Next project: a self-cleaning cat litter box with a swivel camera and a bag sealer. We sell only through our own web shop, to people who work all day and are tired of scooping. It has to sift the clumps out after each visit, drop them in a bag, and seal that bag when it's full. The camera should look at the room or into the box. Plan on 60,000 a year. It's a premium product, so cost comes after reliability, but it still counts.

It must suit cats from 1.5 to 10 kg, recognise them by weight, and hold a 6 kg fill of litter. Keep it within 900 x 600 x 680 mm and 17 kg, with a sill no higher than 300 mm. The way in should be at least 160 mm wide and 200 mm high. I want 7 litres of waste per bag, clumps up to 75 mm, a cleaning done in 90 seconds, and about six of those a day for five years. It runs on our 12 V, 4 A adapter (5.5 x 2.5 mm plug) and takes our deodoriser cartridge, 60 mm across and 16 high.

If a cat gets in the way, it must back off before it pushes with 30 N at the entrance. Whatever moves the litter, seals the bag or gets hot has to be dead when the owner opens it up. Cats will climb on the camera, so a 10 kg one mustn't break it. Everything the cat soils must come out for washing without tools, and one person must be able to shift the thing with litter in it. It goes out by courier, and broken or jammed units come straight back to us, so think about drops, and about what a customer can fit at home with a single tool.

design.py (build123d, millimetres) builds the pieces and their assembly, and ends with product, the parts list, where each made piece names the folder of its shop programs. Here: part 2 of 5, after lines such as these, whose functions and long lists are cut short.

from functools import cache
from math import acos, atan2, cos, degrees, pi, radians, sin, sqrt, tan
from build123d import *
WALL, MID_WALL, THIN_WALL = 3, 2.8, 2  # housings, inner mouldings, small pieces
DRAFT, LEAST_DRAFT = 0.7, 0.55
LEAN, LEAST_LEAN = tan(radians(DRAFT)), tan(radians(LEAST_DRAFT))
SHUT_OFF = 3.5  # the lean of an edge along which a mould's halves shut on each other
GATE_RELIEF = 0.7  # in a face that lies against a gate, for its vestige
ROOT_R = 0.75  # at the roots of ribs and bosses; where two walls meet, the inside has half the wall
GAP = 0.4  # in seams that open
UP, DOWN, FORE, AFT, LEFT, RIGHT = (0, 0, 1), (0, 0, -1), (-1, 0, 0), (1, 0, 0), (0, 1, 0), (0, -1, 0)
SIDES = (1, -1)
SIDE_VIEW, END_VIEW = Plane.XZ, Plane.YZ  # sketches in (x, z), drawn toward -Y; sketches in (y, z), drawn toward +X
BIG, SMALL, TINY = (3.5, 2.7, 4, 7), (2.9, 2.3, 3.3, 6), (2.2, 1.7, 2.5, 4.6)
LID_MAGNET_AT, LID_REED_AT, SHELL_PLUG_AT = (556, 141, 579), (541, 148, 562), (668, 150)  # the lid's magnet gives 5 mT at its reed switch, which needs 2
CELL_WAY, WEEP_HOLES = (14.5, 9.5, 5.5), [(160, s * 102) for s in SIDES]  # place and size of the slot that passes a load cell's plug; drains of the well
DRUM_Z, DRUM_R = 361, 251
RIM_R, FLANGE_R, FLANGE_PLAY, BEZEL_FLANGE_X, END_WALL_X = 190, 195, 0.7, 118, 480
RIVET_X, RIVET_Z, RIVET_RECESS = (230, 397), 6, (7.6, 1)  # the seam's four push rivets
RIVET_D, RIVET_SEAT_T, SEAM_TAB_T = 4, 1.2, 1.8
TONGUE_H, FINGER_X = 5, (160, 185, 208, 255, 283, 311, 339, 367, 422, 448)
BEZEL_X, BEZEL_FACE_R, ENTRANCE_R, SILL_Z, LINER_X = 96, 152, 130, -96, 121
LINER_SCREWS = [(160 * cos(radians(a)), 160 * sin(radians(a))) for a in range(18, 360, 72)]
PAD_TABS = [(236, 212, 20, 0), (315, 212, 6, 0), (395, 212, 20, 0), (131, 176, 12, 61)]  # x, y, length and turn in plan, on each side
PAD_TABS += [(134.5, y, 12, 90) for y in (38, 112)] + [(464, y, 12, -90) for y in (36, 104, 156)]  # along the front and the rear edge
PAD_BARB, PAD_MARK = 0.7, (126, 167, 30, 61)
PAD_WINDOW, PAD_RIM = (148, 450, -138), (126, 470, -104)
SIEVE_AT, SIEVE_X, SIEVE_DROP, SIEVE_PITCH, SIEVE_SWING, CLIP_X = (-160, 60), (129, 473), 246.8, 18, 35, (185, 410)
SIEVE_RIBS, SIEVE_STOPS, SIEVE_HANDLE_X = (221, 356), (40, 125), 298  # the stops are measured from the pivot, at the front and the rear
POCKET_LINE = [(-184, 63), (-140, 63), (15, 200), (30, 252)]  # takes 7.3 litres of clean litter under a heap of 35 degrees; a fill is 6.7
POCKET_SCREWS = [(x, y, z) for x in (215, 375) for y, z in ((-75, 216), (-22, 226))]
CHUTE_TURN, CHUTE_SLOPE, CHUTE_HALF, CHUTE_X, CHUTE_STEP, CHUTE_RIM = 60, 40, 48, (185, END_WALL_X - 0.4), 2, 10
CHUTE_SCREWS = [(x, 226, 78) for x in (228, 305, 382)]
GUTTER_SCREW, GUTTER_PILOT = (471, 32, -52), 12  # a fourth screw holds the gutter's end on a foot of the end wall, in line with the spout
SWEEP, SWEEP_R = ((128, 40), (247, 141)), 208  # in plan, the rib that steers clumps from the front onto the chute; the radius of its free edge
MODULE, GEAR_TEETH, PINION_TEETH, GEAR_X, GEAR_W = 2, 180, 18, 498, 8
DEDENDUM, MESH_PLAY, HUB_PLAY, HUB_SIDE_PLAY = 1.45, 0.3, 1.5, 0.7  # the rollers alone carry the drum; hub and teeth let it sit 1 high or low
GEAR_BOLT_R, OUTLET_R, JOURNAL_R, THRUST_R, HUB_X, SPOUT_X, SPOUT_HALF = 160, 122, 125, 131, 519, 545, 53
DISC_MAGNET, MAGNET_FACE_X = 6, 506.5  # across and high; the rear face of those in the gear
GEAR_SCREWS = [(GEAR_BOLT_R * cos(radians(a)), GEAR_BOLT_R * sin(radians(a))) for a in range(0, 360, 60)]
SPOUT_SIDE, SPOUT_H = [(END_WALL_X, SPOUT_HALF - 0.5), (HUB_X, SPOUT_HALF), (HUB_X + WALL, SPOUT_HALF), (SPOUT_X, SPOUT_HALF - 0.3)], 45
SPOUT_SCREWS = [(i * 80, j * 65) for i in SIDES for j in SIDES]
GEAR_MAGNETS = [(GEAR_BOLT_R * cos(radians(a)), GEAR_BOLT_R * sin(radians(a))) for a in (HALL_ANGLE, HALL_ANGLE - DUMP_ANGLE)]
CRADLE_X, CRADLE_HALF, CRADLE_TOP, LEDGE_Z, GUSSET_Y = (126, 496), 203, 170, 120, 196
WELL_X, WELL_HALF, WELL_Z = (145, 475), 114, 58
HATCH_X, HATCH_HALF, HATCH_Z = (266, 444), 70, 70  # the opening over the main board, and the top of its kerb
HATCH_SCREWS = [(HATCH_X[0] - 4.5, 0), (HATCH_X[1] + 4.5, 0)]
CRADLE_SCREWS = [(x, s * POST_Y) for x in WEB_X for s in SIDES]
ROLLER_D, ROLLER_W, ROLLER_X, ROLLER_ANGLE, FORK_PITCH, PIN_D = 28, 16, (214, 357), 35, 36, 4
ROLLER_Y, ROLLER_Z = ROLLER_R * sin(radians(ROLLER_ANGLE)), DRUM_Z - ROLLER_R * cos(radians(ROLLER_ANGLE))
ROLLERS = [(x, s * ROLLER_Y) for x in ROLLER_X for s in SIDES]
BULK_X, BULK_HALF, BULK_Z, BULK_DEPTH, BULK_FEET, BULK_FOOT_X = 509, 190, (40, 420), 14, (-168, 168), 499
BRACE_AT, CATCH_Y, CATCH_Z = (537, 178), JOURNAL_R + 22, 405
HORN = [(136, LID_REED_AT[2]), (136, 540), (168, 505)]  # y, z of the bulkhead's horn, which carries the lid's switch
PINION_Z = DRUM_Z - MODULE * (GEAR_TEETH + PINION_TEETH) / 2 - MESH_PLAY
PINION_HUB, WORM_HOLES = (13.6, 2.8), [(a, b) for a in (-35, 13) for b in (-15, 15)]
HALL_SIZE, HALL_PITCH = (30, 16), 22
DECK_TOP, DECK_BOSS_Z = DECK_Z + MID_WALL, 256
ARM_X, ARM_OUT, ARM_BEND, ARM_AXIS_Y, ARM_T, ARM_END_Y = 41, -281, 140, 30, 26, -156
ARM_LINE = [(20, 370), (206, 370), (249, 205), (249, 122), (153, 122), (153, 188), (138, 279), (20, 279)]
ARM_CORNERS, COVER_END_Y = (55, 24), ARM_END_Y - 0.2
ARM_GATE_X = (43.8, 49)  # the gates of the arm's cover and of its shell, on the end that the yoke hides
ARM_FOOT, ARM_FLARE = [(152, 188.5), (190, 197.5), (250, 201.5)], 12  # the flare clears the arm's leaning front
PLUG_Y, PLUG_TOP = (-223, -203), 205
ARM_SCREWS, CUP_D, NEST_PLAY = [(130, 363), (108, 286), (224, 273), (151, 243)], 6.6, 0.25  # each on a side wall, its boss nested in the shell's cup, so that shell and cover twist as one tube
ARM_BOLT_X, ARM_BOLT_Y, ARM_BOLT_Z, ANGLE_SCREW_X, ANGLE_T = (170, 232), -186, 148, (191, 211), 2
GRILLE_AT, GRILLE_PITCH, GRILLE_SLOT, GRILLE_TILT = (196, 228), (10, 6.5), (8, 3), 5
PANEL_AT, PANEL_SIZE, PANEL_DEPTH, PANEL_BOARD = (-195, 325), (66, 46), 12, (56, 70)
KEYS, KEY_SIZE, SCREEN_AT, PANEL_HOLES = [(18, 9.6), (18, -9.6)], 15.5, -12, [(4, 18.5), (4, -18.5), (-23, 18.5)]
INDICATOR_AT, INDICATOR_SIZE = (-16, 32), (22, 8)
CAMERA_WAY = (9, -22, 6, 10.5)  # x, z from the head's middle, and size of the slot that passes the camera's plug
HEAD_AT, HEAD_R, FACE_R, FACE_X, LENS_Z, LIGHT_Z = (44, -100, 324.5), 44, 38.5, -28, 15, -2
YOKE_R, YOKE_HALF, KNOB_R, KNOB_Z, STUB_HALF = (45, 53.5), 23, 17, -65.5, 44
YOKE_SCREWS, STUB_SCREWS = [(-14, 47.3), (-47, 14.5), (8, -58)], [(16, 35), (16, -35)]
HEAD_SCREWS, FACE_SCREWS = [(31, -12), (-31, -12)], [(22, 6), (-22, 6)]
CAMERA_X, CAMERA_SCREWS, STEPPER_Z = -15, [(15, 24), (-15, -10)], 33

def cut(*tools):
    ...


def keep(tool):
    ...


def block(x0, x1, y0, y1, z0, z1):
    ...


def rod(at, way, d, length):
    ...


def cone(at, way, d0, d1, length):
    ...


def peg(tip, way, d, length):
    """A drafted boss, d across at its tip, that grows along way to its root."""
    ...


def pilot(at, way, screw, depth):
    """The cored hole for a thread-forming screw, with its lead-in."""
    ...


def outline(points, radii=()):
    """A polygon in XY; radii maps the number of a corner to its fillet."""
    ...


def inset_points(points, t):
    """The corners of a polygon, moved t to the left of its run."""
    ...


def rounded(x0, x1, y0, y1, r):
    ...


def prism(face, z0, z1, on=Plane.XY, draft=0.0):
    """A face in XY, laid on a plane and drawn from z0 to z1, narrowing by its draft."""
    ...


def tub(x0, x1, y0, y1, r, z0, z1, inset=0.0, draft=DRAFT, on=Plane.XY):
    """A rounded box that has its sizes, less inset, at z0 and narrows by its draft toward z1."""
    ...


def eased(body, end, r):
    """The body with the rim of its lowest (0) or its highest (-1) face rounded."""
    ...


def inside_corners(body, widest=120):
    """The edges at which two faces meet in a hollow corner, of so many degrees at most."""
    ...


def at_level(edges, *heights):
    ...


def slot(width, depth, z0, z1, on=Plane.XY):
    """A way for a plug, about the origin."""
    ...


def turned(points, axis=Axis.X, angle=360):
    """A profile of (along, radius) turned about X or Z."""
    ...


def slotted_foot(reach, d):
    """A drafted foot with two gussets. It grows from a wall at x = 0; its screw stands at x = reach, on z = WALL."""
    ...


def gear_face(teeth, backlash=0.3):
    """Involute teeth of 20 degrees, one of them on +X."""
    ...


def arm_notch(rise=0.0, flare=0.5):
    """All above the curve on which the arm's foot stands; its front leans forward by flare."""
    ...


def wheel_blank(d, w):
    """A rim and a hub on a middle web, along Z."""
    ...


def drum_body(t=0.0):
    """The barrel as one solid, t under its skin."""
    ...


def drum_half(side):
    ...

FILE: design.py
def flange_groove(x, peak):
    """The flared groove in which the halves hold the flange of the bezel or of the end wall; its peak cores out the shoulder."""
    r = FLANGE_R + FLANGE_PLAY
    return turned([(x - 1.25, RIM_R - 1), (x - 0.15, r), (x + peak[0], r + peak[1]), (x + WALL + 0.15, r), (x + WALL + 1.25, RIM_R - 1)])


def flange_keys(x, grown=0.0):
    """Three lugs, at the seam and at the keel, which centre a flange whatever its size and make it turn with the drum."""
    key = tub(-6 - grown, 6 + grown, RIM_R - 1 - 3 * grown, FLANGE_R - 0.3 + 4 * grown, 0, x[0], x[1], on=END_VIEW)
    return [key.rotate(Axis.X, a) for a in (90, 180, 270)]


def rim_bore(grown=0.0):
    """The opening in each end of the drum. At the seam it runs out in flats that lean, for the mould's halves shut there."""
    r, lean = RIM_R + FLANGE_PLAY + grown, radians(SHUT_OFF)
    y, z, seam = r * cos(lean), r * sin(lean), r / cos(lean)
    with BuildSketch() as bore:
        with BuildLine():
            for s in SIDES:
                ThreePointArc((y, s * z), (0, s * r), (-y, s * z))
                Polyline((s * y, z), (s * seam, 0), (s * y, -z))
        make_face()
    return prism(bore.face(), 80, 520, END_VIEW)


@cache
def drum_shell():
    """Both halves before they are parted: the wall, and a grooved rib at each end."""
    a, b = BEZEL_FLANGE_X, END_WALL_X
    with BuildPart() as shell:
        add(drum_body())
        with BuildPart(mode=Mode.SUBTRACT):
            add(drum_body(WALL))
            keep(turned([(a + 5.4, 0), (a + 5.4, RIM_R), (a + 7.4, 210), (a + 7.4, 260), (b - 3.8, 260), (b - 3.8, 210), (b - 2.3, RIM_R), (b - 2.3, 0)]))
        cut(rim_bore(), flange_groove(a, (2.5, 4)), flange_groove(b, (0.3, 2.4)))
        cut(*flange_keys((a + 1, a + 8), 0.2), *flange_keys((b + 1, b - 5), 0.2))
    return shell.part


@cache
def skin_y(x):
    """Half the drum's width at the height of the seam's rivets."""
    return max(at.Y for at, _ in drum_body().find_intersection_points(Axis((x, 0, RIVET_Z), LEFT)))


def seam_rivets(sunk=0.0):
    """For each rivet of the seam: a point on its axis, so far under its head, and the way out."""
    return [((x, s * (skin_y(x) - RIVET_RECESS[1] - sunk), RIVET_Z), (0, s, 0)) for x in RIVET_X for s in SIDES]


def rivet_holes():
    return [rod(at, way, RIVET_D, 10) for at, way in seam_rivets(RIVET_SEAT_T + SEAM_TAB_T + 1)]


def seam_tongue(play=0.0):
    """The lower half's tongue, which stops short of each rivet; with play, its groove."""
    ends = [136, *[x + s * 7.2 for x in RIVET_X for s in (-1, 1)], 467]
    zones = [tub(a, b, -300, 300, 0, -60 * play, TONGUE_H + play, inset=-5 * play, draft=2) for a, b in zip(ends[::2], ends[1::2])]
    band = drum_body(1.55 - play) - drum_body(WALL + play)
    return [band & zone for zone in zones]


def make_drum_top():
    """Fingers behind the tongue hold both edges of the seam together, inward and outward, as the rollers pass."""
    (x0, y0), (x1, y1), (crown_y, _) = *SWEEP, POCKET_LINE[-1]
    with BuildPart() as top:
        add(drum_shell())
        keep(drum_half(1))
        inside = drum_body(WALL / 2)
        add([tub(x - 1.4, x + 1.4, s * (skin_y(x) - 8), s * 260, 0, 50, -TONGUE_H, draft=LEAST_DRAFT) & inside for x in FINGER_X for s in SIDES])
        for (x, y, z), (_, s, _) in seam_rivets(RIVET_SEAT_T):  # a flat seat for each tab of the lower half
            add(tub(x - 5.4, x + 5.4, y - s * 0.6, s * 260, 0, 30, 0, draft=LEAST_DRAFT) & inside)
            cut(tub(x - 5.5, x + 5.5, s * 230, y + s * z * LEAST_LEAN, 0, 0, z + 6.3, draft=LEAST_DRAFT))
        cut(*seam_tongue(0.15))
        bosses = POCKET_SCREWS + CHUTE_SCREWS
        add([peg(at, UP, SMALL[3], 45) & inside for at in bosses])
        sweep_rib = tub(0, sqrt((x1 - x0) ** 2 + (y1 - y0) ** 2), -1.5, 1.5, 0, 236, 140, draft=LEAST_DRAFT)
        add((Pos(x0, y0) * Rot(Z=degrees(atan2(y1 - y0, x1 - x0))) * sweep_rib & inside) - rod((100, 0, 0), AFT, 2 * SWEEP_R, 200))
        add(tub(185, 405, crown_y - 10.6, crown_y - 8.4, 0, 250, 241, draft=0.6) & inside)  # keeps the litter off the pocket wall's edge
        cut(*[pilot(at, UP, SMALL, 13) for at in bosses])
        cut(*[rod(at, way, RIVET_RECESS[0], 6) for at, way in seam_rivets()], *rivet_holes())
    return top.part


def pad_tabs(grown=0.0, outward=0.0, tabs=PAD_TABS):
    """The upright prisms of the pad rim's tabs; their ends and inner side are grown, and their outer side by outward."""
    return Compound([Pos(x, s * y) * Rot(Z=s * turn) * block(-length / 2 - grown, length / 2 + grown, -s * (1.5 + grown), s * (1.5 + outward), -100, -260) for x, y, length, turn in tabs for s in SIDES])


def make_drum_bottom():
    with BuildPart() as bottom:
        add(drum_shell())
        keep(drum_half(-1))
        add(seam_tongue())
        for (x, y, z), (_, s, _) in seam_rivets(RIVET_SEAT_T):  # a tab behind each rivet, which runs down into the wall
            add(tub(x - 5, x + 5, y - s * SEAM_TAB_T, y, 0, -45, z + 6, inset=-(45 + z) * LEAST_LEAN, draft=LEAST_DRAFT) & drum_body(0.8))
            add(tub(x - 4.6, x + 4.6, y - s, s * 260, 0, -30, 0, draft=0) & drum_body(0.6))
        cut(*rivet_holes())
        cut(pad_tabs() - drum_body(WALL + 1))
        cut(pad_tabs(PAD_BARB + 0.2) - drum_body(1.7))
        cut(pad_tabs(0.2, 0.2, [PAD_MARK]) - drum_body(0.7))
    return bottom.part


def entrance(t):
    """The way in, t into its wall: a funnel over a flat sill, and the shallow face of the sill."""
    funnel = turned([(BEZEL_X - 2, 0), (BEZEL_X - 2, BEZEL_FACE_R + 3 + t * 2.6), (BEZEL_X + 8 + t * 0.8, ENTRANCE_R + t), (LINER_X + 6, ENTRANCE_R - 0.6 + t), (LINER_X + 6, 0)])
    sill = prism(outline([(BEZEL_X - 3, -200), (BEZEL_X + 3 + t, -200), (BEZEL_X + 3 + t, SILL_Z - 2 - t * 0.6), (BEZEL_X + 5 + t * 0.6, SILL_Z - t), (LINER_X + 8, SILL_Z + 0.6 - t), (LINER_X + 8, 200), (BEZEL_X - 3, 200)]), -200, 200, SIDE_VIEW)
    return funnel & sill


@cache
def bezel_body(t=0.0):
    with BuildPart() as body:
        add(turned([(BEZEL_X + t, 0), (BEZEL_X + t, BEZEL_FACE_R - t * 0.2), (110 + t * 0.7, RIM_R - 0.2 - t), (LINER_X + t, RIM_R - t), (LINER_X + t, 0)]))
        cut(entrance(t))
    return body.part


def make_bezel():
    with BuildPart() as bezel:
        add(bezel_body())
        add(turned([(BEZEL_FLANGE_X, RIM_R - 1), (BEZEL_FLANGE_X, FLANGE_R), (LINER_X, FLANGE_R), (LINER_X, RIM_R - 1)]))
        cut(bezel_body(MID_WALL))
        fillet([edge for edge in inside_corners(bezel.part) if edge.length > 2 * pi * ENTRANCE_R], ROOT_R)
        add(flange_keys((LINER_X - 1, LINER_X + 2.5)))
        add([peg((LINER_X, y, z), FORE, SMALL[3], 30) & bezel_body(MID_WALL / 2) for y, z in LINER_SCREWS])
        cut(*[pilot((LINER_X, y, z), FORE, SMALL, 18) for y, z in LINER_SCREWS])
    return bezel.part


def sieve_stop(reach, tip, root):
    """A peg that the sieve's frame meets at the end of its swing, so far from the pivot."""
    at = Vector(MID_WALL / 2 + 3.15, -reach).rotate(Axis.Z, SIEVE_SWING) + Vector(SIEVE_AT)
    return peg((tip, at.X, at.Y), (root - tip, 0, 0), 6, abs(root - tip))


def make_entrance_liner():  # closes the back of the bezel
    with BuildPart() as liner:
        with BuildSketch(END_VIEW.offset(LINER_X)):
            Circle(RIM_R - 1.8)
            with BuildSketch(END_VIEW.offset(LINER_X), mode=Mode.SUBTRACT):
                Circle(ENTRANCE_R - 0.5)
                with Locations((0, SILL_Z + 0.5)):
                    Rectangle(400, 100, align=(Align.CENTER, Align.MAX), mode=Mode.SUBTRACT)
            with Locations(*LINER_SCREWS):
                Circle(SMALL[2] / 2, mode=Mode.SUBTRACT)
        extrude(amount=MID_WALL)
        add(sieve_stop(SIEVE_STOPS[0], SIEVE_X[0] + 11, LINER_X + 1))
    return liner.part


def at_home(shape):
    """Turns what is drawn as it stands when it dumps to its place in the drum."""
    return shape.rotate(Axis.X, -CHUTE_TURN)


def slide_z(x):
    """The height of the spout's slide, which leaves the drum on its axis."""
    return (END_WALL_X - x) * tan(radians(CHUTE_SLOPE))


SLIDE_T = MID_WALL / cos(radians(CHUTE_SLOPE))  # the slide's wall, measured upright


def slide_band(low, high, x0, x1):
    """All between two heights over the slide's face."""
    return prism(outline([(x0, slide_z(x0) + low), (x1, slide_z(x1) + low), (x1, slide_z(x1) + high), (x0, slide_z(x0) + high)]), -400, 400, SIDE_VIEW)


def outlet(half, low, x0, x1):
    return block(x0, x1, -half, half, low, OUTLET_R + 1) & rod((x0, 0, 0), AFT, 2 * OUTLET_R, x1 - x0)


def make_end_wall():
    x = END_WALL_X + WALL
    spoke = tub(JOURNAL_R - 1, 185, -1, 1, 0, x - 1, x + 9, on=END_VIEW)
    step = tub(JOURNAL_R - 1, THRUST_R, -1.3, 1.3, 0, x - 1, BULK_X - 0.4, on=END_VIEW)  # takes the rearward thrust
    tie = tub(Vector(SPOUT_SCREWS[0]).length + 2, JOURNAL_R - 1, -1.3, 1.3, 0, x - 1, HUB_X - 1, on=END_VIEW, draft=LEAST_DRAFT)  # braces a boss for the spout
    with BuildPart() as wall:
        add(rod((END_WALL_X, 0, 0), AFT, 2 * FLANGE_R, WALL))
        add(flange_keys((END_WALL_X + 1, END_WALL_X - 2.5)))
        add(turned([(x - 1, JOURNAL_R - 2.8), (x - 1, JOURNAL_R + 0.1), (HUB_X, JOURNAL_R - 0.25), (HUB_X, JOURNAL_R - 2.45)]))  # journal
        add(turned([(x - 1, 183.8), (x - 1, 186.2), (GEAR_X - 0.8, 186), (GEAR_X - 0.8, 184)]))  # shields the teeth, and keeps the pinion on its shaft
        add([peg((MAGNET_FACE_X - DISC_MAGNET - 0.1, y, z), FORE, 3.6, 19) for y, z in GEAR_MAGNETS])  # shut the magnets in
        add([spoke.rotate(Axis.X, a) for a in range(0, 360, 60)] + [step.rotate(Axis.X, a) for a in range(15, 360, 30)])
        add([peg((GEAR_X, y, z), FORE, BIG[3], GEAR_X - x + 1) for y, z in GEAR_SCREWS])
        add([at_home(part) for y, z in SPOUT_SCREWS for part in (peg((HUB_X, y, z), FORE, SMALL[3], HUB_X - x + 1), tie.rotate(Axis.X, degrees(atan2(z, y))))])
        add(at_home(tub(CHUTE_HALF + MID_WALL + 0.1, CHUTE_HALF + MID_WALL + 2.3, 130, 170, 0, END_WALL_X + 1, END_WALL_X - 8, on=END_VIEW)))  # ledge under the chute's rear edge
        add(Pos(END_WALL_X, *GUTTER_SCREW[1:]) * Rot(Y=180) * slotted_foot(END_WALL_X - GUTTER_SCREW[0], SMALL[2]))  # carries the gutter's end
        add(sieve_stop(SIEVE_STOPS[1], SIEVE_X[1] - 11, END_WALL_X + 1))
        cut(at_home(outlet(SPOUT_HALF, slide_z(x) - SLIDE_T - 0.3, END_WALL_X - 1, x + 1)))
        cut(*[pilot((GEAR_X, y, z), FORE, BIG, GEAR_X - x) for y, z in GEAR_SCREWS], *[at_home(pilot((HUB_X, y, z), FORE, SMALL, 27)) for y, z in SPOUT_SCREWS])
    return wall.part


def make_ring_gear():
    rim = MODULE * (GEAR_TEETH / 2 - DEDENDUM) - 3
    with BuildPart() as gear:
        add(turned([(GEAR_X, GEAR_BOLT_R - 10), (GEAR_X, rim + 1), (GEAR_X + GEAR_W, rim + 1), (GEAR_X + GEAR_W, rim), (GEAR_X + WALL, rim - 0.2), (GEAR_X + WALL, GEAR_BOLT_R - 10)]))
        add([peg((MAGNET_FACE_X + 1.1, y, z), FORE, 10, GEAR_W) for y, z in GEAR_MAGNETS])
        cut(*[rod((GEAR_X, y, z), AFT, BIG[2], WALL) for y, z in GEAR_SCREWS])
        cut(*[peg((MAGNET_FACE_X + 0.1, y, z), FORE, DISC_MAGNET + 0.2, GEAR_W + 1) for y, z in GEAR_MAGNETS])
        add(prism(Face(gear_face(GEAR_TEETH).outer_wire(), [Wire.make_circle(rim + 0.5)]), GEAR_X, GEAR_X + GEAR_W, END_VIEW))
    return gear.part


def spout_plan():
    """The width of the spout's trough, whose walls are drafted away from the flange."""
    return prism(outline(SPOUT_SIDE + [(x, -y) for x, y in SPOUT_SIDE[::-1]]), -100, 150)


def spout_window():
    """The trough's way through the flange. It flares above and below the trough, so that the mould's halves shut on faces that lean."""
    lean, length, low = tan(radians(SHUT_OFF)), SPOUT_X - END_WALL_X, slide_z(SPOUT_X) - SLIDE_T - 5
    flank = [(70 * lean, -SLIDE_T - 70), (0, -SLIDE_T), (0, SPOUT_H), (140 * lean, SPOUT_H + 140)]
    sections = [Wire.make_polygon([(x, s * (half + out), slide_z(x) + up) for s in SIDES for out, up in flank[::s]]) for x, half in SPOUT_SIDE]
    roof = cone((SPOUT_X, 0, 0), FORE, 2 * (OUTLET_R + (SPOUT_X - HUB_X) * lean), 2 * (OUTLET_R - (HUB_X - END_WALL_X) * lean), length)
    floor = prism(outline([(END_WALL_X, low - length * lean), (SPOUT_X, low), (SPOUT_X, 200), (END_WALL_X, 200)]), -100, 100, SIDE_VIEW)
    way = (Solid.make_loft(sections, ruled=True) & roof & floor).solid()
    return way.fillet(4, [edge for edge in way.edges() if edge.center().Z < low and abs(edge.tangent_at(0.5).X) > 0.9])

def make_spout():
    """Its trough goes on from the chute through the hub, and ends 9 inside the rim of the ring cover's funnel."""
    inner = SPOUT_HALF - 3.1
    with BuildPart() as spout:
        add(rod((HUB_X, 0, 0), AFT, 2 * THRUST_R, WALL))
        cut(spout_window(), *[rod((HUB_X, y, z), AFT, SMALL[2], WALL) for y, z in SPOUT_SCREWS])
        with BuildPart():
            add(spout_plan() & slide_band(-SLIDE_T, SPOUT_H, END_WALL_X, SPOUT_X))
            cut(slide_band(0, 60, END_WALL_X, SPOUT_X) & prism(outline([(END_WALL_X, -inner), (SPOUT_X, -inner - 0.7), (SPOUT_X, inner + 0.7), (END_WALL_X, inner)]), -100, 150))
    return spout.part


@cache
def chamber():
    """The inside of the drum and of its end ribs, less 0.4, which no grain passes."""
    a, b, r = BEZEL_FLANGE_X, END_WALL_X, RIM_R + FLANGE_PLAY - 0.4
    return drum_body(WALL + 0.4) & turned([(a, 0), (a, r), (a + 5.8, r), (a + 7.8, 210), (a + 7.8, 260), (b - 4.2, 260), (b - 4.2, 210), (b - 2.7, r), (b, r), (b, 0)])


def pocket_line(t):
    """The pocket wall's section, t above its lower face."""
    ways = [Vector(b[0] - a[0], b[1] - a[1]).normalized() for a, b in zip(POCKET_LINE, POCKET_LINE[1:])]
    normals = [Vector(-w.Y, w.X) for w in ways]
    mitres = [normals[0], *[(a + b) / (1 + a.dot(b)) for a, b in zip(normals, normals[1:])], normals[-1]]
    return [(y + m.X * t, z + m.Y * t) for (y, z), m in zip(POCKET_LINE, mitres)]


def pocket_slab(low, high):
    return prism(outline(pocket_line(low) + pocket_line(high)[::-1]), LINER_X + MID_WALL + 0.4, END_WALL_X - 0.4, END_VIEW)


def pocket_cups(t):
    """Tubes that reach up to the bosses of the drum's upper half."""
    return [cone((x, y, z - MID_WALL + t), DOWN, 8 + 2 * t, 13.6 + 2 * t, 135) for x, y, z in POCKET_SCREWS]


def make_pocket_wall():
    y, z = SIEVE_AT[0] + 16, POCKET_LINE[0][1]
    with BuildPart() as wall:
        add(pocket_slab(0, MID_WALL))
        keep(chamber())
        add([cup & pocket_slab(1, 110) for cup in pocket_cups(MID_WALL)])
        add([peg((x, y, z + 11), DOWN, SMALL[3], 10) for x in CLIP_X])
        cut(*pocket_cups(0), *[rod((x, y, z), DOWN, SMALL[2], 4) for x, y, z in POCKET_SCREWS], *[pilot((x, y, z), UP, SMALL, 9) for x in CLIP_X])
    return wall.part


def gutter_section():
    """The gutter across the drum's axis at the end wall, as it lies at home: its rim stands nearly upright there, so that it draws."""
    spot = lambda u, w: Vector(u, w).rotate(Axis.Z, -CHUTE_TURN)
    edge, far, under = spot(-CHUTE_HALF, CHUTE_STEP), CHUTE_HALF + MID_WALL, CHUTE_STEP - SLIDE_T
    heel = edge + Vector(-3, (3 * sin(radians(CHUTE_TURN)) - SLIDE_T) / cos(radians(CHUTE_TURN)))
    return outline([(p.X, p.Y) for p in (spot(far, under), spot(far, CHUTE_STEP), edge, edge + (-0.3, CHUTE_RIM), edge + (-2.7, CHUTE_RIM), heel)])


def make_chute():
    """A vane lifts the clumps from the drum's wall, and the gutter along its edge leads them down to the outlet."""
    x0, x1 = CHUTE_X
    with BuildPart() as chute:
        add(Solid.extrude(END_VIEW.offset(END_WALL_X) * gutter_section(), Vector(x0 - END_WALL_X, 0, slide_z(x0)).rotate(Axis.X, -CHUTE_TURN)))
        add(at_home(block(x0, END_WALL_X, CHUTE_HALF, CHUTE_HALF + MID_WALL, -20, 260) & slide_band(CHUTE_STEP - SLIDE_T, 300, x0, END_WALL_X)))
        keep(chamber() & block(x0, x1, -300, 300, -300, 300))
        add([pad for x, y, z in CHUTE_SCREWS for pad in (peg((x, y, z), DOWN, 9.5, 4.5), peg((x, y, z - 9), UP, 9.5, 4.5))])
        add(peg(GUTTER_SCREW, UP, SMALL[3], 30) - at_home(block(x0, END_WALL_X, -CHUTE_HALF, CHUTE_HALF + 1, -20, 260) & slide_band(CHUTE_STEP - 1, 300, x0, END_WALL_X)))  # boss under the keel
        cut(pilot(GUTTER_SCREW, UP, SMALL, GUTTER_PILOT))
        cut(*[cone((x, y, z - 3.5), DOWN, 6, 6.2, 7) for x, y, z in CHUTE_SCREWS], *[rod(at, DOWN, SMALL[2], 4) for at in CHUTE_SCREWS])
    return chute.part


def sieve_cell():
    """One three-lobed opening of the sieve's weave, with webs of about 2.4 between neighbours."""
    r, web = SIEVE_PITCH / sqrt(3), 1.2
    corners = [Vector(r - web * 1.3, 0).rotate(Axis.Z, 30 + 60 * k) for k in range(7)]
    middles = [Vector(SIEVE_PITCH / 2 - web + 1.9 * (-1) ** k, 0).rotate(Axis.Z, 60 + 60 * k) for k in range(6)]
    return Wire([Edge.make_three_point_arc(corners[k], middles[k], corners[k + 1]) for k in range(6)])


def make_sieve():
    """Built about its pivot."""
    x0, x1 = SIEVE_X
    edge = outline([(x0, 2.5), (x0, -SIEVE_DROP), (x1, -SIEVE_DROP), (x1, 2.5)], {1: 84, 2: 114})
    field = Face(edge.outer_wire().offset_2d(-12))
    rows = [(x0 + 2 + SIEVE_PITCH * (i + j % 2 / 2), -28 - j * SIEVE_PITCH * sqrt(3) / 2) for j in range(16) for i in range(21)]
    cell = prism(Face(sieve_cell()), -2, 2, SIDE_VIEW)
    with BuildPart() as sieve:
        add(prism(edge, -MID_WALL / 2, MID_WALL / 2, SIDE_VIEW))
        cut(*[block(x - 6.5, x + 6.5, -5, 5, -15, 5) for x in CLIP_X])  # windows for the clips
        add([rod((x - 9, 0, 0), AFT, 4.8, 18) for x in CLIP_X])
        add(tub(SIEVE_HANDLE_X - 24, SIEVE_HANDLE_X + 24, -17, -14.4, 0, 0, -13, on=SIDE_VIEW))  # pinch handle
        add([Pos(x, 0, z) * cell for x, z in rows if field.is_inside((x, z))], clean=False, mode=Mode.SUBTRACT)
        add([tub(x - 1.1, x + 1.1, -222, -4, 0, 0, depth, on=SIDE_VIEW) for x in SIEVE_RIBS for depth in (9.4, -MID_WALL / 2)], clean=False)  # ribs on its back
    return sieve.part


def make_sieve_clip():
    """Built about the sieve's pivot."""
    top = POCKET_LINE[0][1] - SIEVE_AT[1]
    with BuildPart() as clip:
        with BuildSketch(END_VIEW.offset(-6)):
            Circle(5.2)
            Rectangle(10.4, 6, align=(Align.CENTER, Align.MIN), mode=Mode.SUBTRACT)
            Rectangle(10.4, top, align=(Align.CENTER, Align.MIN))
            with Locations((0, top)):
                Rectangle(22, THIN_WALL, align=(Align.MIN, Align.MAX))
            Circle(2.7, mode=Mode.SUBTRACT)
            Rectangle(5.4, top, align=(Align.CENTER, Align.MIN), mode=Mode.SUBTRACT)
        extrude(amount=12)
        cut(rod((0, 16, 0), UP, SMALL[2], top))
    return clip.part


def pad_zone(x0, x1, z):
    return block(x0, x1, -300, 300, z, -300)


def pad_sheet():
    x0, x1, z = PAD_WINDOW
    return pad_zone(x0 - 8, x1 + 8, z + 4)


def make_pad_rim():
    """Holds the pad's edge all round: its eighteen tabs snap through the drum's wall and plug their slots."""
    with BuildPart() as rim:
        add(drum_body(WALL) & pad_zone(*PAD_RIM))
        cut(drum_body(WALL + 3), pad_zone(*PAD_WINDOW))
        cut(pad_sheet() - drum_body(WALL + 1))
        add((drum_body(0.5) & pad_tabs(0.04, 0.04)) - drum_body(WALL + 2))
        add((drum_body(0.2) & pad_tabs(PAD_BARB, 0.04)) - drum_body(1.65))
    return rim.part


def make_litter_pad():
    with BuildPart() as pad:
        add(drum_body(WALL) & pad_sheet())
        cut(drum_body(WALL + 1))
    return pad.part


# ---------------------------------------------------------------- arm and camera

BEND_AT = (ARM_X + ARM_BEND, ARM_AXIS_Y - ARM_OUT - ARM_BEND)  # middle of the arm's bend: x, and distance from its line


@cache
def arm_skin(t=0.0):
    """All that lies t or more under the arm's outer face."""
    (x, r), bend = BEND_AT, ARM_BEND - t
    with BuildPart() as skin:
        with BuildSketch(Plane.XZ):
            with BuildLine():
                RadiusArc((x - bend, r), (x, r + bend), bend)
                Polyline((x, r + bend), (300, r + bend), (300, 0), (x - bend, 0), (x - bend, r))
            make_face()
        revolve(axis=Axis.X)
    return Pos(0, ARM_AXIS_Y, DRUM_Z) * skin.part.solid()


def arm_y(x, z, t):
    """Where a line along Y meets the face t under the arm's skin."""
    r = BEND_AT[1] + sqrt((ARM_BEND - t) ** 2 - min(x - BEND_AT[0], 0) ** 2)
    return ARM_AXIS_Y - sqrt(r ** 2 - (z - DRUM_Z) ** 2)


def arm_outline(t):
    return outline(inset_points(ARM_LINE, -t), {1: ARM_CORNERS[0] - t, 6: ARM_CORNERS[1] + t})


def arm_prism(t=0.0):
    """The arm's L, t inside its edge, drafted toward the drum."""
    return prism(arm_outline(t), -ARM_OUT + 1, -ARM_END_Y + t, SIDE_VIEW, draft=LEAST_DRAFT)


def panel_plane():
    """Touches the arm's skin in the middle of the control panel: its X runs outward along the arm, its Z faces the user."""
    y, z = PANEL_AT
    radial = Vector(0, y - ARM_AXIS_Y, z - DRUM_Z)
    rise = (radial.length - BEND_AT[1]) / ARM_BEND
    normal = radial.normalized() * rise + Vector(-sqrt(1 - rise ** 2), 0, 0)
    return Plane((BEND_AT[0] + normal.X * ARM_BEND, y, z), Vector(UP).cross(normal), normal)


def panel_prism(grown=0.0, draft=0.0):
    w, h = PANEL_SIZE[0] / 2, PANEL_SIZE[1] / 2
    return tub(-w, w, -h, h, 7, -11, 6, -grown, draft)


def indicator_prism(grown=0.0):
    w, h = INDICATOR_SIZE[0] / 2 + grown, INDICATOR_SIZE[1] / 2 + grown
    return Pos(*INDICATOR_AT) * prism(rounded(-w, w, -h, h, 2.5 + grown), -11, 6)


def microphone_hole():
    return rod(panel_plane().from_local_coords((2, 32, -2)) + Vector(0, 6, 0), RIGHT, 1.6, 12)


def arm_boss_y(x, z):
    return arm_y(x, z, 14)


def speaker_at():
    return Vector(GRILLE_AT[0], arm_y(*GRILLE_AT, WALL) + 9, GRILLE_AT[1])


def make_arm_cover():
    x, z = GRILLE_AT
    with BuildPart() as cover:
        add(arm_skin() & arm_prism())
        skin = cover.faces().filter_by(lambda f: f.geom_type in (GeomType.TORUS, GeomType.CYLINDER) and f.area > 4000)
        rim = [e for f in skin for e in f.edges() if sum(e in g.edges() for g in skin) == 1 and e.center().Z > ARM_FOOT[0][1] + 5 and e.center().Y < ARM_END_Y - 1]
        chamfer(rim, 2.3, 5, reference=None)
        cut(arm_skin(WALL))
        keep(arm_notch(GAP, ARM_FLARE).fuse(block(0, 300, -300, COVER_END_Y, 230, 400)))
        add([peg((x, arm_boss_y(x, z), z), RIGHT, SMALL[3], 25) & arm_skin(WALL / 2) for x, z in ARM_SCREWS])
        add((peg(speaker_at(), RIGHT, 30, 25) - cone(speaker_at(), RIGHT, 26, 25.4, 25)) & arm_skin(WALL / 2))  # the speaker's seat
        cut(*[pilot((x, arm_boss_y(x, z), z), RIGHT, SMALL, 11) for x, z in ARM_SCREWS])
        with BuildSketch(SIDE_VIEW.offset(235)):
            with Locations(Location((x, z), GRILLE_TILT)):
                with GridLocations(*GRILLE_PITCH, 3, 3):
                    SlotOverall(*GRILLE_SLOT)
        extrude(amount=30, mode=Mode.SUBTRACT)
        cut(panel_plane().location * panel_prism(), panel_plane().location * indicator_prism(), microphone_hole())
    return cover.part


def plug_back(t):
    """What lies behind the flat back of the arm's plug."""
    return block(100, 300, PLUG_Y[1] - t, 0, 100, 235)


def plug_step():
    """The wall that joins the plug's back to the arm's; it rises toward the cover by its draft."""
    (front, back), rise = PLUG_Y, (PLUG_Y[1] - PLUG_Y[0]) * LEAN
    section = outline([(back, PLUG_TOP - MID_WALL), (back, PLUG_TOP), (front, PLUG_TOP + rise), (front, PLUG_TOP + rise - MID_WALL)])
    return prism(section, 100, 300, END_VIEW) & arm_skin(ARM_T - MID_WALL) & arm_prism()


def arm_cups(t):
    return [cone((x, arm_boss_y(x, z) + MID_WALL - t, z), LEFT, CUP_D + 2 * t * 0.8, CUP_D + 1 + 2 * t * 0.8, 30) for x, z in ARM_SCREWS]


def arm_nests():
    """The cups' walls go on past the screws' seats to the cover, round its bosses."""
    d, seats = CUP_D + 2 * MID_WALL * 0.8, [(x, arm_boss_y(x, z), z) for x, z in ARM_SCREWS]
    return [(cone(at, RIGHT, d, d - 1, 30) - peg(at, RIGHT, SMALL[3] + NEST_PLAY, 30)) & arm_skin(WALL + GAP) for at in seats]


@cache
def arm_room(t):
    """The hollow of the arm's inner shell, t inside its walls, open toward the cover."""
    with BuildPart() as room:
        add(arm_prism(t))
        add(prism(outline([(ARM_LINE[4][0] + t + 1.2, 100), (ARM_LINE[3][0] - t - 1.2, 100), (ARM_LINE[3][0] - t - 1.2, 130), (ARM_LINE[4][0] + t + 1.2, 130)]), -PLUG_Y[1] - 1, 240, SIDE_VIEW))
        cut(arm_skin(ARM_T - t) - block(100, 300, PLUG_Y[1] - t, -300, 100, PLUG_TOP), plug_back(t), *arm_cups(t))
    return room.part


def make_arm_shell():
    low = ARM_LINE[3][1]
    with BuildPart() as shell:
        add(arm_skin(WALL).fuse(block(100, 300, PLUG_Y[0], -150, 100, 200)) & arm_prism())
        cut(arm_skin(ARM_T) - block(100, 300, PLUG_Y[1], -300, 100, PLUG_TOP), plug_back(0), block(100, 300, PLUG_Y[0], -300, 100, 215) - arm_notch(GAP, ARM_FLARE))
        cut(arm_room(MID_WALL))
        fillet([edge for edge in inside_corners(shell.part) if edge.length > 30 or edge.center().Z > PLUG_TOP + 5], MID_WALL / 2)
        add([*arm_nests(), plug_step()])
        cut(*arm_cups(0))
        for x in ARM_BOLT_X:  # slotted feet for the upright screws
            add(Pos(x, PLUG_Y[1] - 1, low) * Rot(Z=90) * slotted_foot(ARM_BOLT_Y - PLUG_Y[1] + 1, 4.5))
            cut(block(x - 10, x + 10, PLUG_Y[1] - 2, 0, low - 1, low), rod((x, PLUG_Y[1] + 1, ARM_BOLT_Z), RIGHT, 4.5, 5))
        cut(prism(outline([(PLUG_Y[1] - 0.7, low - 0.1), (PLUG_Y[1] - 4, low + 3.2), (PLUG_Y[1] - 4, low - 0.1)]), ARM_LINE[4][0] + 4, ARM_LINE[3][0] - 4, END_VIEW))  # clears the bracket's bend
        cut(*[rod((x, arm_boss_y(x, z) - 1, z), LEFT, SMALL[2], 5) for x, z in ARM_SCREWS])
        cut(*[rod((HEAD_AT[0] + x, ARM_END_Y + 1, HEAD_AT[2] + z), RIGHT, SMALL[2], 5) for x, z in STUB_SCREWS], Pos(HEAD_AT[0] + CAMERA_WAY[0], ARM_END_Y, HEAD_AT[2] + CAMERA_WAY[1]) * slot(*CAMERA_WAY[2:], -1, 4, SIDE_VIEW))
    return shell.part


@cache
def on_panel(t):
    """The patch of the arm's skin, t deep, round the panel, in the panel's own plane."""
    skin, plane = arm_skin(t), panel_plane()
    height = lambda u, v: max(plane.to_local_coords(p).Z for p, _ in skin.find_intersection_points(Axis(plane.from_local_coords((u, v, 0)), plane.z_dir)))
    ribs = [[(u, v, height(u, v)) for v in (-40, 0, 40)] for u in range(-40, 41, 20)]
    return Solid.make_loft([Wire([Edge.make_three_point_arc(a, b, c), *Wire.make_polygon([c, (c[0], 40, -30), (a[0], -40, -30), a], close=False).edges()]) for a, b, c in ribs])


def key_prism(u, v, grown, z0, z1):
    h = KEY_SIZE / 2 + grown
    return tub(u - h, u + h, v - h, v + h, 3.5 + grown, z0, z1)


def make_panel_lens():
    """Built in the panel's plane."""
    w, h = PANEL_SIZE[0] / 2, PANEL_SIZE[1] / 2
    with BuildPart() as lens:
        add(panel_prism(0, DRAFT))
        cut(*[key_prism(u, v, 0.3, 6, -14) for u, v in KEYS])
        keep(on_panel(0))
        cut(on_panel(WALL + 0.5))
        cut(tub(SCREEN_AT - 15, SCREEN_AT + 15, -16, 16, 4, 6, -14) - on_panel(0.6))  # the screen's window
        add((tub(-w + 1, w - 1, -h - 3, h + 3, 5, -14, 6) & on_panel(WALL)) - on_panel(WALL + 1.5) - panel_prism(-2))  # flange
        add([peg((u, v, -PANEL_DEPTH), UP, TINY[3], PANEL_DEPTH - 2 - u * u / 2 / ARM_BEND) for u, v in PANEL_HOLES])
        cut(*[pilot((u, v, -PANEL_DEPTH), UP, TINY, 6.2) for u, v in PANEL_HOLES])
    return lens.part


def make_indicator_lens():
    """Built in the panel's plane."""
    with BuildPart() as lens:
        add(indicator_prism(-0.1) & on_panel(0))
        cut(on_panel(WALL + 0.5))
        add((indicator_prism(1.5) & on_panel(WALL)) - on_panel(WALL + 1.2))  # flange
    return lens.part


def make_key():
    """A silicone key on a skirt that stands on the board, over its switch."""
    with BuildPart() as key:
        add(key_prism(0, 0, 0, 0, PANEL_DEPTH - 1.4))
        add(key_prism(0, 0, 1.6, 0, PANEL_DEPTH - 6.4))
        cut(key_prism(0, 0, 0.4, 0, PANEL_DEPTH - 7.6), key_prism(0, 0, -1.4, 0, PANEL_DEPTH - 3))
        add(peg((0, 0, 2.15), UP, 3, PANEL_DEPTH - 4.5))  # plunger
    return key.part


def yoke_section(t):
    """Half of the yoke's section, t inside its skin: (along X, from the head's middle)."""
    inner, outer, half = YOKE_R[0] + t, YOKE_R[1] - t, YOKE_HALF - t
    return [(0, inner), (half, inner + 0.4), (half, outer - 3.4 + 0.6 * t), (half - 3 + 0.6 * t, outer - 0.4), (0, outer)]


@cache
def yoke_body(t=0.0):
    """A half ring round the head, its two rounded tips, the knob under the pivot and the stub that meets the arm."""
    half = yoke_section(t)
    whole = half[1:] + [(-a, r) for a, r in half[-2:0:-1]] + half[:1]
    ring = turned(whole, Axis.X, -180)
    plan_of_tip = [(half[0][1] - 1, 0), (half[0][1] - 1, half[1][0]), half[2][::-1], (half[3][1] + 1, half[3][0] - 1), (half[3][1] + 1, 0)]
    tips = [turned([(s * r, a) for r, a in plan_of_tip], Axis.Z, 180) & prism(outline([(a, s * r) for a, r in whole]), 0, -30, SIDE_VIEW) for s in SIDES]
    neck = 3 + 1.2 * t - YOKE_R[1]
    knob = turned([(neck, 0), (neck, KNOB_R + 0.5 - t), (KNOB_Z + 2.3 + 0.4 * t, KNOB_R - t), (KNOB_Z + 0.3 + t, KNOB_R - 2 - 0.4 * t), (KNOB_Z + t, 1), (KNOB_Z + t, 0)], Axis.Z)
    end = ARM_END_Y - HEAD_AT[1] + t
    stub = tub(end, -25, t - STUB_HALF, STUB_HALF - t, 0, 0, YOKE_HALF - t - 0.3, on=END_VIEW, draft=LEAST_DRAFT)
    with BuildPart() as body:
        add([ring, *tips])
        add(knob)
        add(stub.fuse(block(-2.4 + t, 0, end, -25, t - STUB_HALF, STUB_HALF - t)) - rod((-30, 0, 0), AFT, 2 * YOKE_R[0] + 7, 60))
    return body.part


def yoke_seats(grown=0.0):
    """The square for the coupler, and the seat of the bush and its flange."""
    half = 5.05 + grown
    return [block(-half, half, -half, half, 40, YOKE_R[0] + 2.3), rod((0, 0, -40), DOWN, 18.1 + 2 * grown, 11), rod((0, 0, -40), DOWN, 22.4 + 2 * grown, YOKE_R[0] - 40 + grown)]


def gate_relief(side, out=1):
    """A notch in the seam of the stub's end, which clears the gate of the arm's cover (-1) or shell (1)."""
    end, gate = ARM_END_Y - HEAD_AT[1], ARM_GATE_X[side > 0] - HEAD_AT[0]
    deep, past = (THIN_WALL + 1, 2.5) if side > 0 else (GATE_RELIEF + 0.1, -1.4)
    return tub(end - out, end + deep, -3.5, 3.5, 0, -side, gate + past, on=END_VIEW, draft=SHUT_OFF)


def cable_way(out=2):
    """A notch in the end of the yoke's stub, for the camera's cable."""
    end = ARM_END_Y - HEAD_AT[1]
    return tub(end - out, end + 3.5, CAMERA_WAY[1] - 4, CAMERA_WAY[1] + 4, 0, -1, 12.5, on=END_VIEW, draft=SHUT_OFF)


def yoke_half(side):
    """One half of the yoke with the seats of both pivots, the pan stop and the bosses for the screws."""
    with BuildPart() as yoke:
        add(yoke_body() & block(0, side * 40, -80, 80, -80, 80))
        cut(yoke_body(THIN_WALL))
        add(tub(1.4, 3.2, -55, -52, 0, side * (KNOB_R - 1.2), side * 4.6, on=END_VIEW))  # the pan's stop
        for y, z in YOKE_SCREWS:
            add(peg((0, y, z), (side, 0, 0), TINY[3] + (2.2 if side > 0 else 0.8), 25) & yoke_body(0.7))
        cut(*yoke_seats(), gate_relief(side))
    return yoke.part


def make_yoke_front():
    with BuildPart() as yoke:
        add(yoke_half(-1))
        cut(*[pilot((0, y, z), FORE, TINY, 12) for y, z in YOKE_SCREWS])
    return yoke.part


def make_yoke_rear():
    end = ARM_END_Y - HEAD_AT[1]
    with BuildPart() as yoke:
        add(yoke_half(1))
        add([tub(end + 1, end + 10, z - 2.8, z + 2.8, 0, YOKE_HALF - 1, x - 2.8, on=END_VIEW) for x, z in STUB_SCREWS])
        cut(*[pilot((x, end, z), LEFT, SMALL, 11) for x, z in STUB_SCREWS])
        cut(*[cone((2.5, y, z), AFT, 4.5, 4.9, 22) for y, z in YOKE_SCREWS], *[rod((0, y, z), AFT, TINY[2], 3) for y, z in YOKE_SCREWS])
        cut(cable_way())
    return yoke.part


def make_pan_coupler():
    """Keys the stepper's shaft to the yoke, and is the head's upper bearing."""
    with BuildPart() as coupler:
        add(peg((0, 0, STEPPER_Z + 4), UP, 8.8, 8))
        add(block(-5, 5, -5, 5, YOKE_R[0] - 0.4, YOKE_R[0] + 2.4))
        add(rod((0, 0, YOKE_R[0] + 2.4), UP, 15, 2.4))
        add(rod((0, 0, YOKE_R[0] + 4), UP, 9, 2.1))
        cut(rod((0, 0, STEPPER_Z), UP, 5.05, 11) & block(-1.5, 1.5, -5, 5, 0, 60), cone((0, 0, STEPPER_Z + 11), UP, 6, 6.2, 8))
    return coupler.part


def make_pan_bush():
    top = -HEAD_R + 1.45
    with BuildPart() as bush:
        add(turned([(top, 7.15), (top, 11), (-YOKE_R[0], 11), (-YOKE_R[0], 9.05), (-50, 8.95), (-50, 7.25)], Axis.Z))
    return bush.part


@cache
def head_body(t=0.0):
    """A ball with a flat face ring, flattened at its poles."""
    r, neck = HEAD_R - t, -17
    with BuildPart() as body:
        with BuildSketch():
            with BuildLine():
                RadiusArc((neck, sqrt(r * r - neck * neck)), (r, 0), r)
                Polyline((r, 0), (FACE_X + 1 + t, 0), (FACE_X + 1 + t, FACE_R + 0.3 - t * 0.7), (-23 + t * 0.2, 40.1 - t), (neck, sqrt(r * r - neck * neck)))
            make_face()
        revolve(axis=Axis.X)
        keep(prism(outline([(-60, 2.1 - r), (0, 1.5 - r), (60, 2.1 - r), (60, r - 1.6), (0, r - 1), (-60, r - 1.6)]), -60, 60, SIDE_VIEW))
    return body.part


def head_bores(grown=0.0):
    return [rod((0, 0, -30), DOWN, 9 + grown, 25), rod((0, 0, 38), UP, 9.2 + grown, 10)]


def head_half(side):
    """One half of the head, with its hollow trunnion. Face, lens and light are sealed."""
    with BuildPart() as head:
        add(head_body())
        add(rod((0, 0, -HEAD_R + 2), DOWN, 14, 8))
        cut(head_body(THIN_WALL))
        keep(block(0, side * 60, -60, 60, -60, 60))
        cut(*head_bores())
    return head.part


def make_head_front():
    wall = FACE_X + 1
    with BuildPart() as head:
        add(head_half(-1))
        fillet(inside_corners(head.part).sort_by(Axis.X)[0], THIN_WALL / 2)
        add([tub(s * 16.5, s * 19, STEPPER_Z - 3.5, STEPPER_Z + 2.5, 0, -25, 4.4, on=END_VIEW, draft=LEAST_DRAFT) & head_body(1) for s in SIDES])  # keep the stepper's ears in their slots
        add([peg((0, y, z), FORE, SMALL[3], -wall - 1) & head_body(1) for y, z in HEAD_SCREWS] + [peg((CAMERA_X, y, z), FORE, TINY[3], CAMERA_X - wall - 1) for y, z in CAMERA_SCREWS])
        cut(*[pilot((0, y, z), FORE, SMALL, 24) for y, z in HEAD_SCREWS], *[pilot((CAMERA_X, y, z), FORE, TINY, 10) for y, z in CAMERA_SCREWS])
        cut(rod((wall, 0, LENS_Z), AFT, 14.4, 3), rod((wall + 1, 0, LENS_Z), AFT, 17.4, 2), rod((wall, 0, LIGHT_Z), AFT, 9.4, 3), rod((wall + 1, 0, LIGHT_Z), AFT, 12.4, 2), *[rod((wall, y, z), AFT, TINY[2], 3) for y, z in FACE_SCREWS])
    return head.part


def make_head_rear():
    with BuildPart() as head:
        add(head_half(1))
        for y0, y1, z0, z1 in ((14.4, 17.1, 20, STEPPER_Z - 0.54), (18.3, 30, STEPPER_Z - 0.26, STEPPER_Z + 2.3)):  # each ear of the stepper wedges between two staggered ribs
            add([tub(s * y0, s * y1, z0, z1, 0, 36, 4.5, on=END_VIEW, draft=LEAST_DRAFT) & head_body(1) for s in SIDES])
        add((tub(-45, 45, 19, 21.6, 0, 45, 4, on=END_VIEW, draft=LEAST_DRAFT) & head_body(1)) - rod((8, 0, 0), UP, 28.2, 40) - block(0, 8, -14.1, 14.1, 0, 40) - block(0, 25.4, -7.6, 7.6, 0, 40))  # saddle for its can
        add([peg((0, y, z), AFT, 10, 40) & head_body(1) for y, z in HEAD_SCREWS])
        add(block(4.7, 6.8, -1.2, 1.2, -54, -49))  # meets the yoke's stops
        cut(*[cone((2.5, y, z), AFT, 6, 6.8, 40) for y, z in HEAD_SCREWS], *[rod((0, y, z), AFT, SMALL[2], 3) for y, z in HEAD_SCREWS])
    return head.part


@cache
def face_body(t=0.0):
    """The black face: a disc that swells to a tilted nose round the lens."""
    rings = [(FACE_X + t, 0, FACE_R - t * 1.5, 0), (FACE_X - 1.5 + t * 0.6, 0, FACE_R - 0.2 - t * 1.6, 0), (FACE_X - 7.4 + t * 0.9, 6, 27.5 - t * 0.8, 7), (FACE_X - 13.4 + t, LENS_Z - 3, 14.5 - t * 0.4, 11)]
    wires = [Wire.make_circle(r, Plane((x, 0, z), LEFT, Vector(FORE).rotate(Axis.Y, -tilt))) for x, z, r, tilt in rings]
    return Solid.make_loft(wires[:2], ruled=True).fuse(Solid.make_loft(wires[1:]))


def make_camera_face():
    with BuildPart() as face:
        add(face_body())
        cut(face_body(THIN_WALL))
        add([peg((FACE_X + 1, y, z), FORE, TINY[3], 16) & face_body(1) for y, z in FACE_SCREWS])
        cut(*[pilot((FACE_X + 1, y, z), FORE, TINY, 6) for y, z in FACE_SCREWS])
        cut(rod((FACE_X, 0, LENS_Z), FORE, 14.4, 20), rod((FACE_X, 0, LIGHT_Z), FORE, 9.3, 20))
    return face.part


def make_face_gasket():
    with BuildPart() as gasket:
        with BuildSketch():
            Circle(FACE_R)
            Circle(FACE_R - 4, mode=Mode.SUBTRACT)
        extrude(amount=1.3)
    return gasket.part


# ---------------------------------------------------------------- cradle, rollers and drum drive


@cache
def cradle_body(t=0.0):
    """The cradle's underside, t into its wall: a ledge for the rollers round a well for the tray, open to the rear."""
    with BuildPart() as body:
        add(eased(tub(CRADLE_X[0], CRADLE_X[1] + 60, -CRADLE_HALF, CRADLE_HALF, 26, CRADLE_TOP + t, LEDGE_Z - WALL + t, inset=t), 0, 1.5 * WALL - t))
        add(eased(tub(*WELL_X, -WELL_HALF, WELL_HALF, 16, LEDGE_Z + 1, WELL_Z + t, inset=t, draft=1), 0, 1.5 * WALL - t))
        fillet(inside_corners(body.part), WALL / 2 + t)
    return body.part


def fork_screws():
    return [(x + s * FORK_PITCH / 2, y) for x, y in ROLLERS for s in SIDES]


def cradle_openings(grown=0.0):
    """The drum's way through the front wall, the arm's through the side, and the open rear."""
    lean = (200 - LEDGE_Z) * tan(radians(SHUT_OFF))
    notch = outline([(149 - grown, LEDGE_Z - grown), (253 + grown, LEDGE_Z - grown), (253 + lean + grown, 200), (149 - lean - grown, 200)])
    rear = outline([(CRADLE_X[1] + lean / 4 - grown, 100), (600, 100), (600, 200), (CRADLE_X[1] - lean - grown, 200)])
    return [rod((100, 0, DRUM_Z), AFT, 2 * (DRUM_R - 27 + grown), 40), prism(notch, 180, 240, SIDE_VIEW), prism(rear, -300, 300, SIDE_VIEW)]


def make_cradle():
    screws = fork_screws() + [(x, ARM_BOLT_Y) for x in ANGLE_SCREW_X]
    with BuildPart() as cradle:
        add(cradle_body())
        cut(cradle_body(WALL), *cradle_openings())
        add([peg((x, y, LEDGE_Z - 13), UP, BIG[3], 11) for x, y in screws])
        for x in ROLLER_X:  # gussets under the rollers
            add([prism(outline([(s * (WELL_HALF - 2), LEDGE_Z - 45), (s * WELL_HALF, LEDGE_Z - 1), (s * GUSSET_Y, LEDGE_Z - 1), (s * GUSSET_Y, LEDGE_Z - 14)]), x - 2, x + 2, END_VIEW) & tub(x - 1.25, x + 1.25, -GUSSET_Y, GUSSET_Y, 0, LEDGE_Z, LEDGE_Z - 50, draft=LEAST_DRAFT) for s in SIDES])
        cut(*[pilot((x, y, LEDGE_Z), DOWN, BIG, 11.5) for x, y in screws], *[rod((x, y, WELL_Z), UP, BIG[2], WALL) for x, y in CRADLE_SCREWS])
        cut(*[rod((x, ARM_BOLT_Y, LEDGE_Z), DOWN, 9, WALL) for x in ARM_BOLT_X], *[rod((x, y, WELL_Z), UP, 6, WALL) for x, y in WEEP_HOLES])
        add(tub(*HATCH_X, -HATCH_HALF, HATCH_HALF, 6, WELL_Z + 1, HATCH_Z, inset=-2.2))
        add([peg((x, y, HATCH_Z), DOWN, SMALL[3], HATCH_Z - WELL_Z - 1) for x, y in HATCH_SCREWS])
        fillet(at_level(inside_corners(cradle.part), WELL_Z + WALL, LEDGE_Z - WALL), ROOT_R)
        cut(tub(*HATCH_X, -HATCH_HALF, HATCH_HALF, 6, HATCH_Z, WELL_Z), *[pilot((x, y, HATCH_Z), DOWN, SMALL, 8.2) for x, y in HATCH_SCREWS])
    return cradle.part


def make_board_cover():
    """Shuts the hatch over the main board; its skirt hangs outside the kerb."""
    x0, x1, half, low = HATCH_X[0] - 11, HATCH_X[1] + 11, HATCH_HALF + 5.4, HATCH_Z - 5
    with BuildPart() as cover:
        add(eased(tub(x0, x1, -half, half, 8, low, HATCH_Z + THIN_WALL), -1, 1.5 * THIN_WALL))
        cut(eased(tub(x0, x1, -half, half, 8, low, HATCH_Z, inset=THIN_WALL), -1, THIN_WALL / 2), *[rod((x, y, HATCH_Z), UP, SMALL[2], THIN_WALL) for x, y in HATCH_SCREWS])
    return cover.part


def tray(length, width, foot, height, r):
    """A spill tray on a foot ring, about the middle of its underside."""
    a, b = length / 2, width / 2
    with BuildPart() as dish:
        add(tub(-a, a, -b, b, r, height, foot, draft=4))
        cut(tub(-a, a, -b, b, r, height, foot + MID_WALL, inset=MID_WALL, draft=4))
        add(tub(-a + 6, a - 6, -b + 4.5, b - 4.5, r - 4, foot + 1, 0) - tub(-a + 8, a - 8, -b + 6.3, b - 6.3, r - 6, 0, foot + 1))
    return dish.part

def make_drum_tray():
    return tray(WELL_X[1] - WELL_X[0] - 10, 2 * WELL_HALF - 10, HATCH_Z - WELL_Z + 2.5, 42, 14)


def make_roller():
    with BuildPart() as roller:
        add(wheel_blank(ROLLER_D, ROLLER_W))
        fillet(inside_corners(roller.part), 1.2)  # half the web
    return roller.part


def make_roller_fork():
    high, inner = ROLLER_Z - LEDGE_Z, ROLLER_W / 2 + 0.4
    with BuildPart() as fork:
        with BuildSketch():
            RectangleRounded(FORK_PITCH + 10, 22, 4)
            with Locations(*[(s * FORK_PITCH / 2, 0) for s in SIDES]):
                Circle(BIG[2] / 2, mode=Mode.SUBTRACT)
        extrude(amount=WALL)
        for s in SIDES:
            cheek = prism(outline([(-11, 0), (11, 0), (4, high + 5), (-4, high + 5)], {2: 4, 3: 4}), -20, 20, END_VIEW)
            add(cheek & tub(s * (inner - 0.3), s * (inner + 4), -15, 15, 0, 0, high + 6, draft=LEAST_DRAFT))
        cut(rod((-20, 0, high), AFT, PIN_D - 0.06, 40))
    return fork.part


def bulkhead_outline(t):
    (low, top), y = BULK_Z, BULK_HALF
    points = [(-y, low), (y, low), (y, HORN[0][1]), *HORN, (HORN[-1][0], top), (-y, top)]
    return outline(inset_points(points, t), {0: 12 - t, 1: 12 - t, 2: 12 - t, 7: 12 - t})


def hub_notch(t, x0, x1):
    """The guide round the drum's hub, and the mouth above it with a catch on each side; t further out, from x0 toward x1."""
    r, half, way = JOURNAL_R + HUB_PLAY + t, JOURNAL_R + HUB_SIDE_PLAY + t, (1 if x1 > x0 else -1, 0, 0)
    flats = tub(-half, half, DRUM_Z - r - 5, DRUM_Z + r + 5, 0, x0, x1, draft=LEAST_DRAFT, on=END_VIEW)  # they take the pinion's side thrust
    return [cone((x0, 0, DRUM_Z), way, 2 * r, 2 * r - abs(x1 - x0) * 0.02, abs(x1 - x0)) & flats,
            tub(-CATCH_Y - 2.8, CATCH_Y + 2.8, DRUM_Z - 0.1, CATCH_Z + 0.1, 0, x0, x1, inset=-t, draft=LEAST_DRAFT, on=END_VIEW),
            tub(-CATCH_Y - 0.4, CATCH_Y + 0.4, CATCH_Z - 9, BULK_Z[1] + 9, 0, x0, x1, inset=-t * 1.5, draft=LEAST_DRAFT, on=END_VIEW)]


def hall_at():
    return Vector(BULK_X + WALL + 3, GEAR_MAGNETS[0][0], DRUM_Z + GEAR_MAGNETS[0][1])


def make_bulkhead():
    x, back, low, hall = BULK_X, HUB_X - 0.4, BULK_Z[0], hall_at()
    with BuildPart() as wall:
        add(prism(bulkhead_outline(0), x, x + BULK_DEPTH, END_VIEW, DRAFT))
        cut(prism(bulkhead_outline(MID_WALL), x + BULK_DEPTH, x + WALL, END_VIEW, DRAFT))
        fillet([edge for edge in inside_corners(wall.part) if abs(edge.center().X - x - WALL) < 0.01], MID_WALL / 2)
        inside = prism(bulkhead_outline(1), x, x + BULK_DEPTH, END_VIEW)
        for collar in hub_notch(2.4, x + 1, back):
            add(collar & inside)
        add([tub(s * 104, s * 106.2, low + 1, DRUM_Z - 1, 0, x + 1, back, on=END_VIEW) for s in SIDES] + [tub(1 - BULK_HALF, BULK_HALF - 1, z - 1.1, z + 1.1, 0, x + 1, x + BULK_DEPTH - 2, on=END_VIEW) for z in (110, 215)])
        for notch in hub_notch(0, x + BULK_DEPTH + 0.5, x - 0.5):
            cut(notch)
        add([Pos(x, y, low) * Rot(Z=180) * slotted_foot(x - BULK_FOOT_X, BIG[2]) for y in BULK_FEET])
        add([Pos(x + 1, s * BRACE_AT[1], DECK_BOSS_Z) * slotted_foot(BRACE_AT[0] - x - 1, BIG[2]) for s in SIDES])  # braces to the packer
        u, v, w = LID_REED_AT
        add([tub(v - 10, v + 10, w - 2.9, w - 0.1, 0, x + 1, u + 5, on=END_VIEW, draft=LEAST_DRAFT), prism(outline([(x + 1, w - 1), (u + 3, w - 1), (x + 1, w - 18)]), -200, 0, SIDE_VIEW)
             & tub(v - 1.2, v + 1.2, w - 20, w, 0, x + 1, u + 5, on=END_VIEW, draft=LEAST_DRAFT)])  # shelf for the lid's switch
        posts = [hall + Vector(0, s * HALL_PITCH / 2, 0) for s in SIDES]
        add([peg(p, FORE, TINY[3], 4) for p in posts])
        cut(*[pilot(p, FORE, TINY, 6) for p in posts], rod(hall, FORE, 12, 12))
        cut(rod((x, 0, PINION_Z), AFT, 15, WALL), *[rod((x, y, PINION_Z + z), AFT, 4.4, WALL) for y, z in WORM_HOLES])
        cut(*[cone((x, y, PINION_Z + z), AFT, 9.2, 4.4, 2.4) for y, z in WORM_HOLES])  # the heads lie flush, 3 behind the teeth
        cut(*[tub(s * 22, s * 88, low + 6, low + 44, 6, x + WALL, x, on=END_VIEW, draft=0) for s in SIDES])  # cable ways
    return wall.part


def make_drum_latch():
    """A cap over the hub with two arms that are pinched to free it. Built about the drum's axis."""
    x0, x1, r, high = BULK_X, HUB_X - 0.4, JOURNAL_R + HUB_PLAY, CATCH_Z - DRUM_Z - 0.1
    y = CATCH_Y
    arm = [(r + 1, 0), (y, 0), (y, high - 6), (y + 1.9, high - 0.6), (y + 1.9, high), (y, high), (y, 84), (y - WALL, 84), (y - WALL, 8), (y - WALL - 2, 4.2), (r + 1, 4.2)]
    with BuildPart() as latch:
        add(turned([(x0, r), (x0, r + 13), (x1, r + 12.8), (x1, r + 11), (x0 + MID_WALL, r + 10.8), (x0 + MID_WALL, r + 2.7), (x1, r + 2.5), (x1, r + 0.12)]))
        fillet(inside_corners(latch.part), 1.2)
        keep(block(x0, x1, -CATCH_Y, CATCH_Y, 0, CATCH_Y))
        add([prism(outline([(s * a, b) for a, b in arm]), x0, x1, END_VIEW, LEAST_DRAFT) for s in SIDES])
    return latch.part
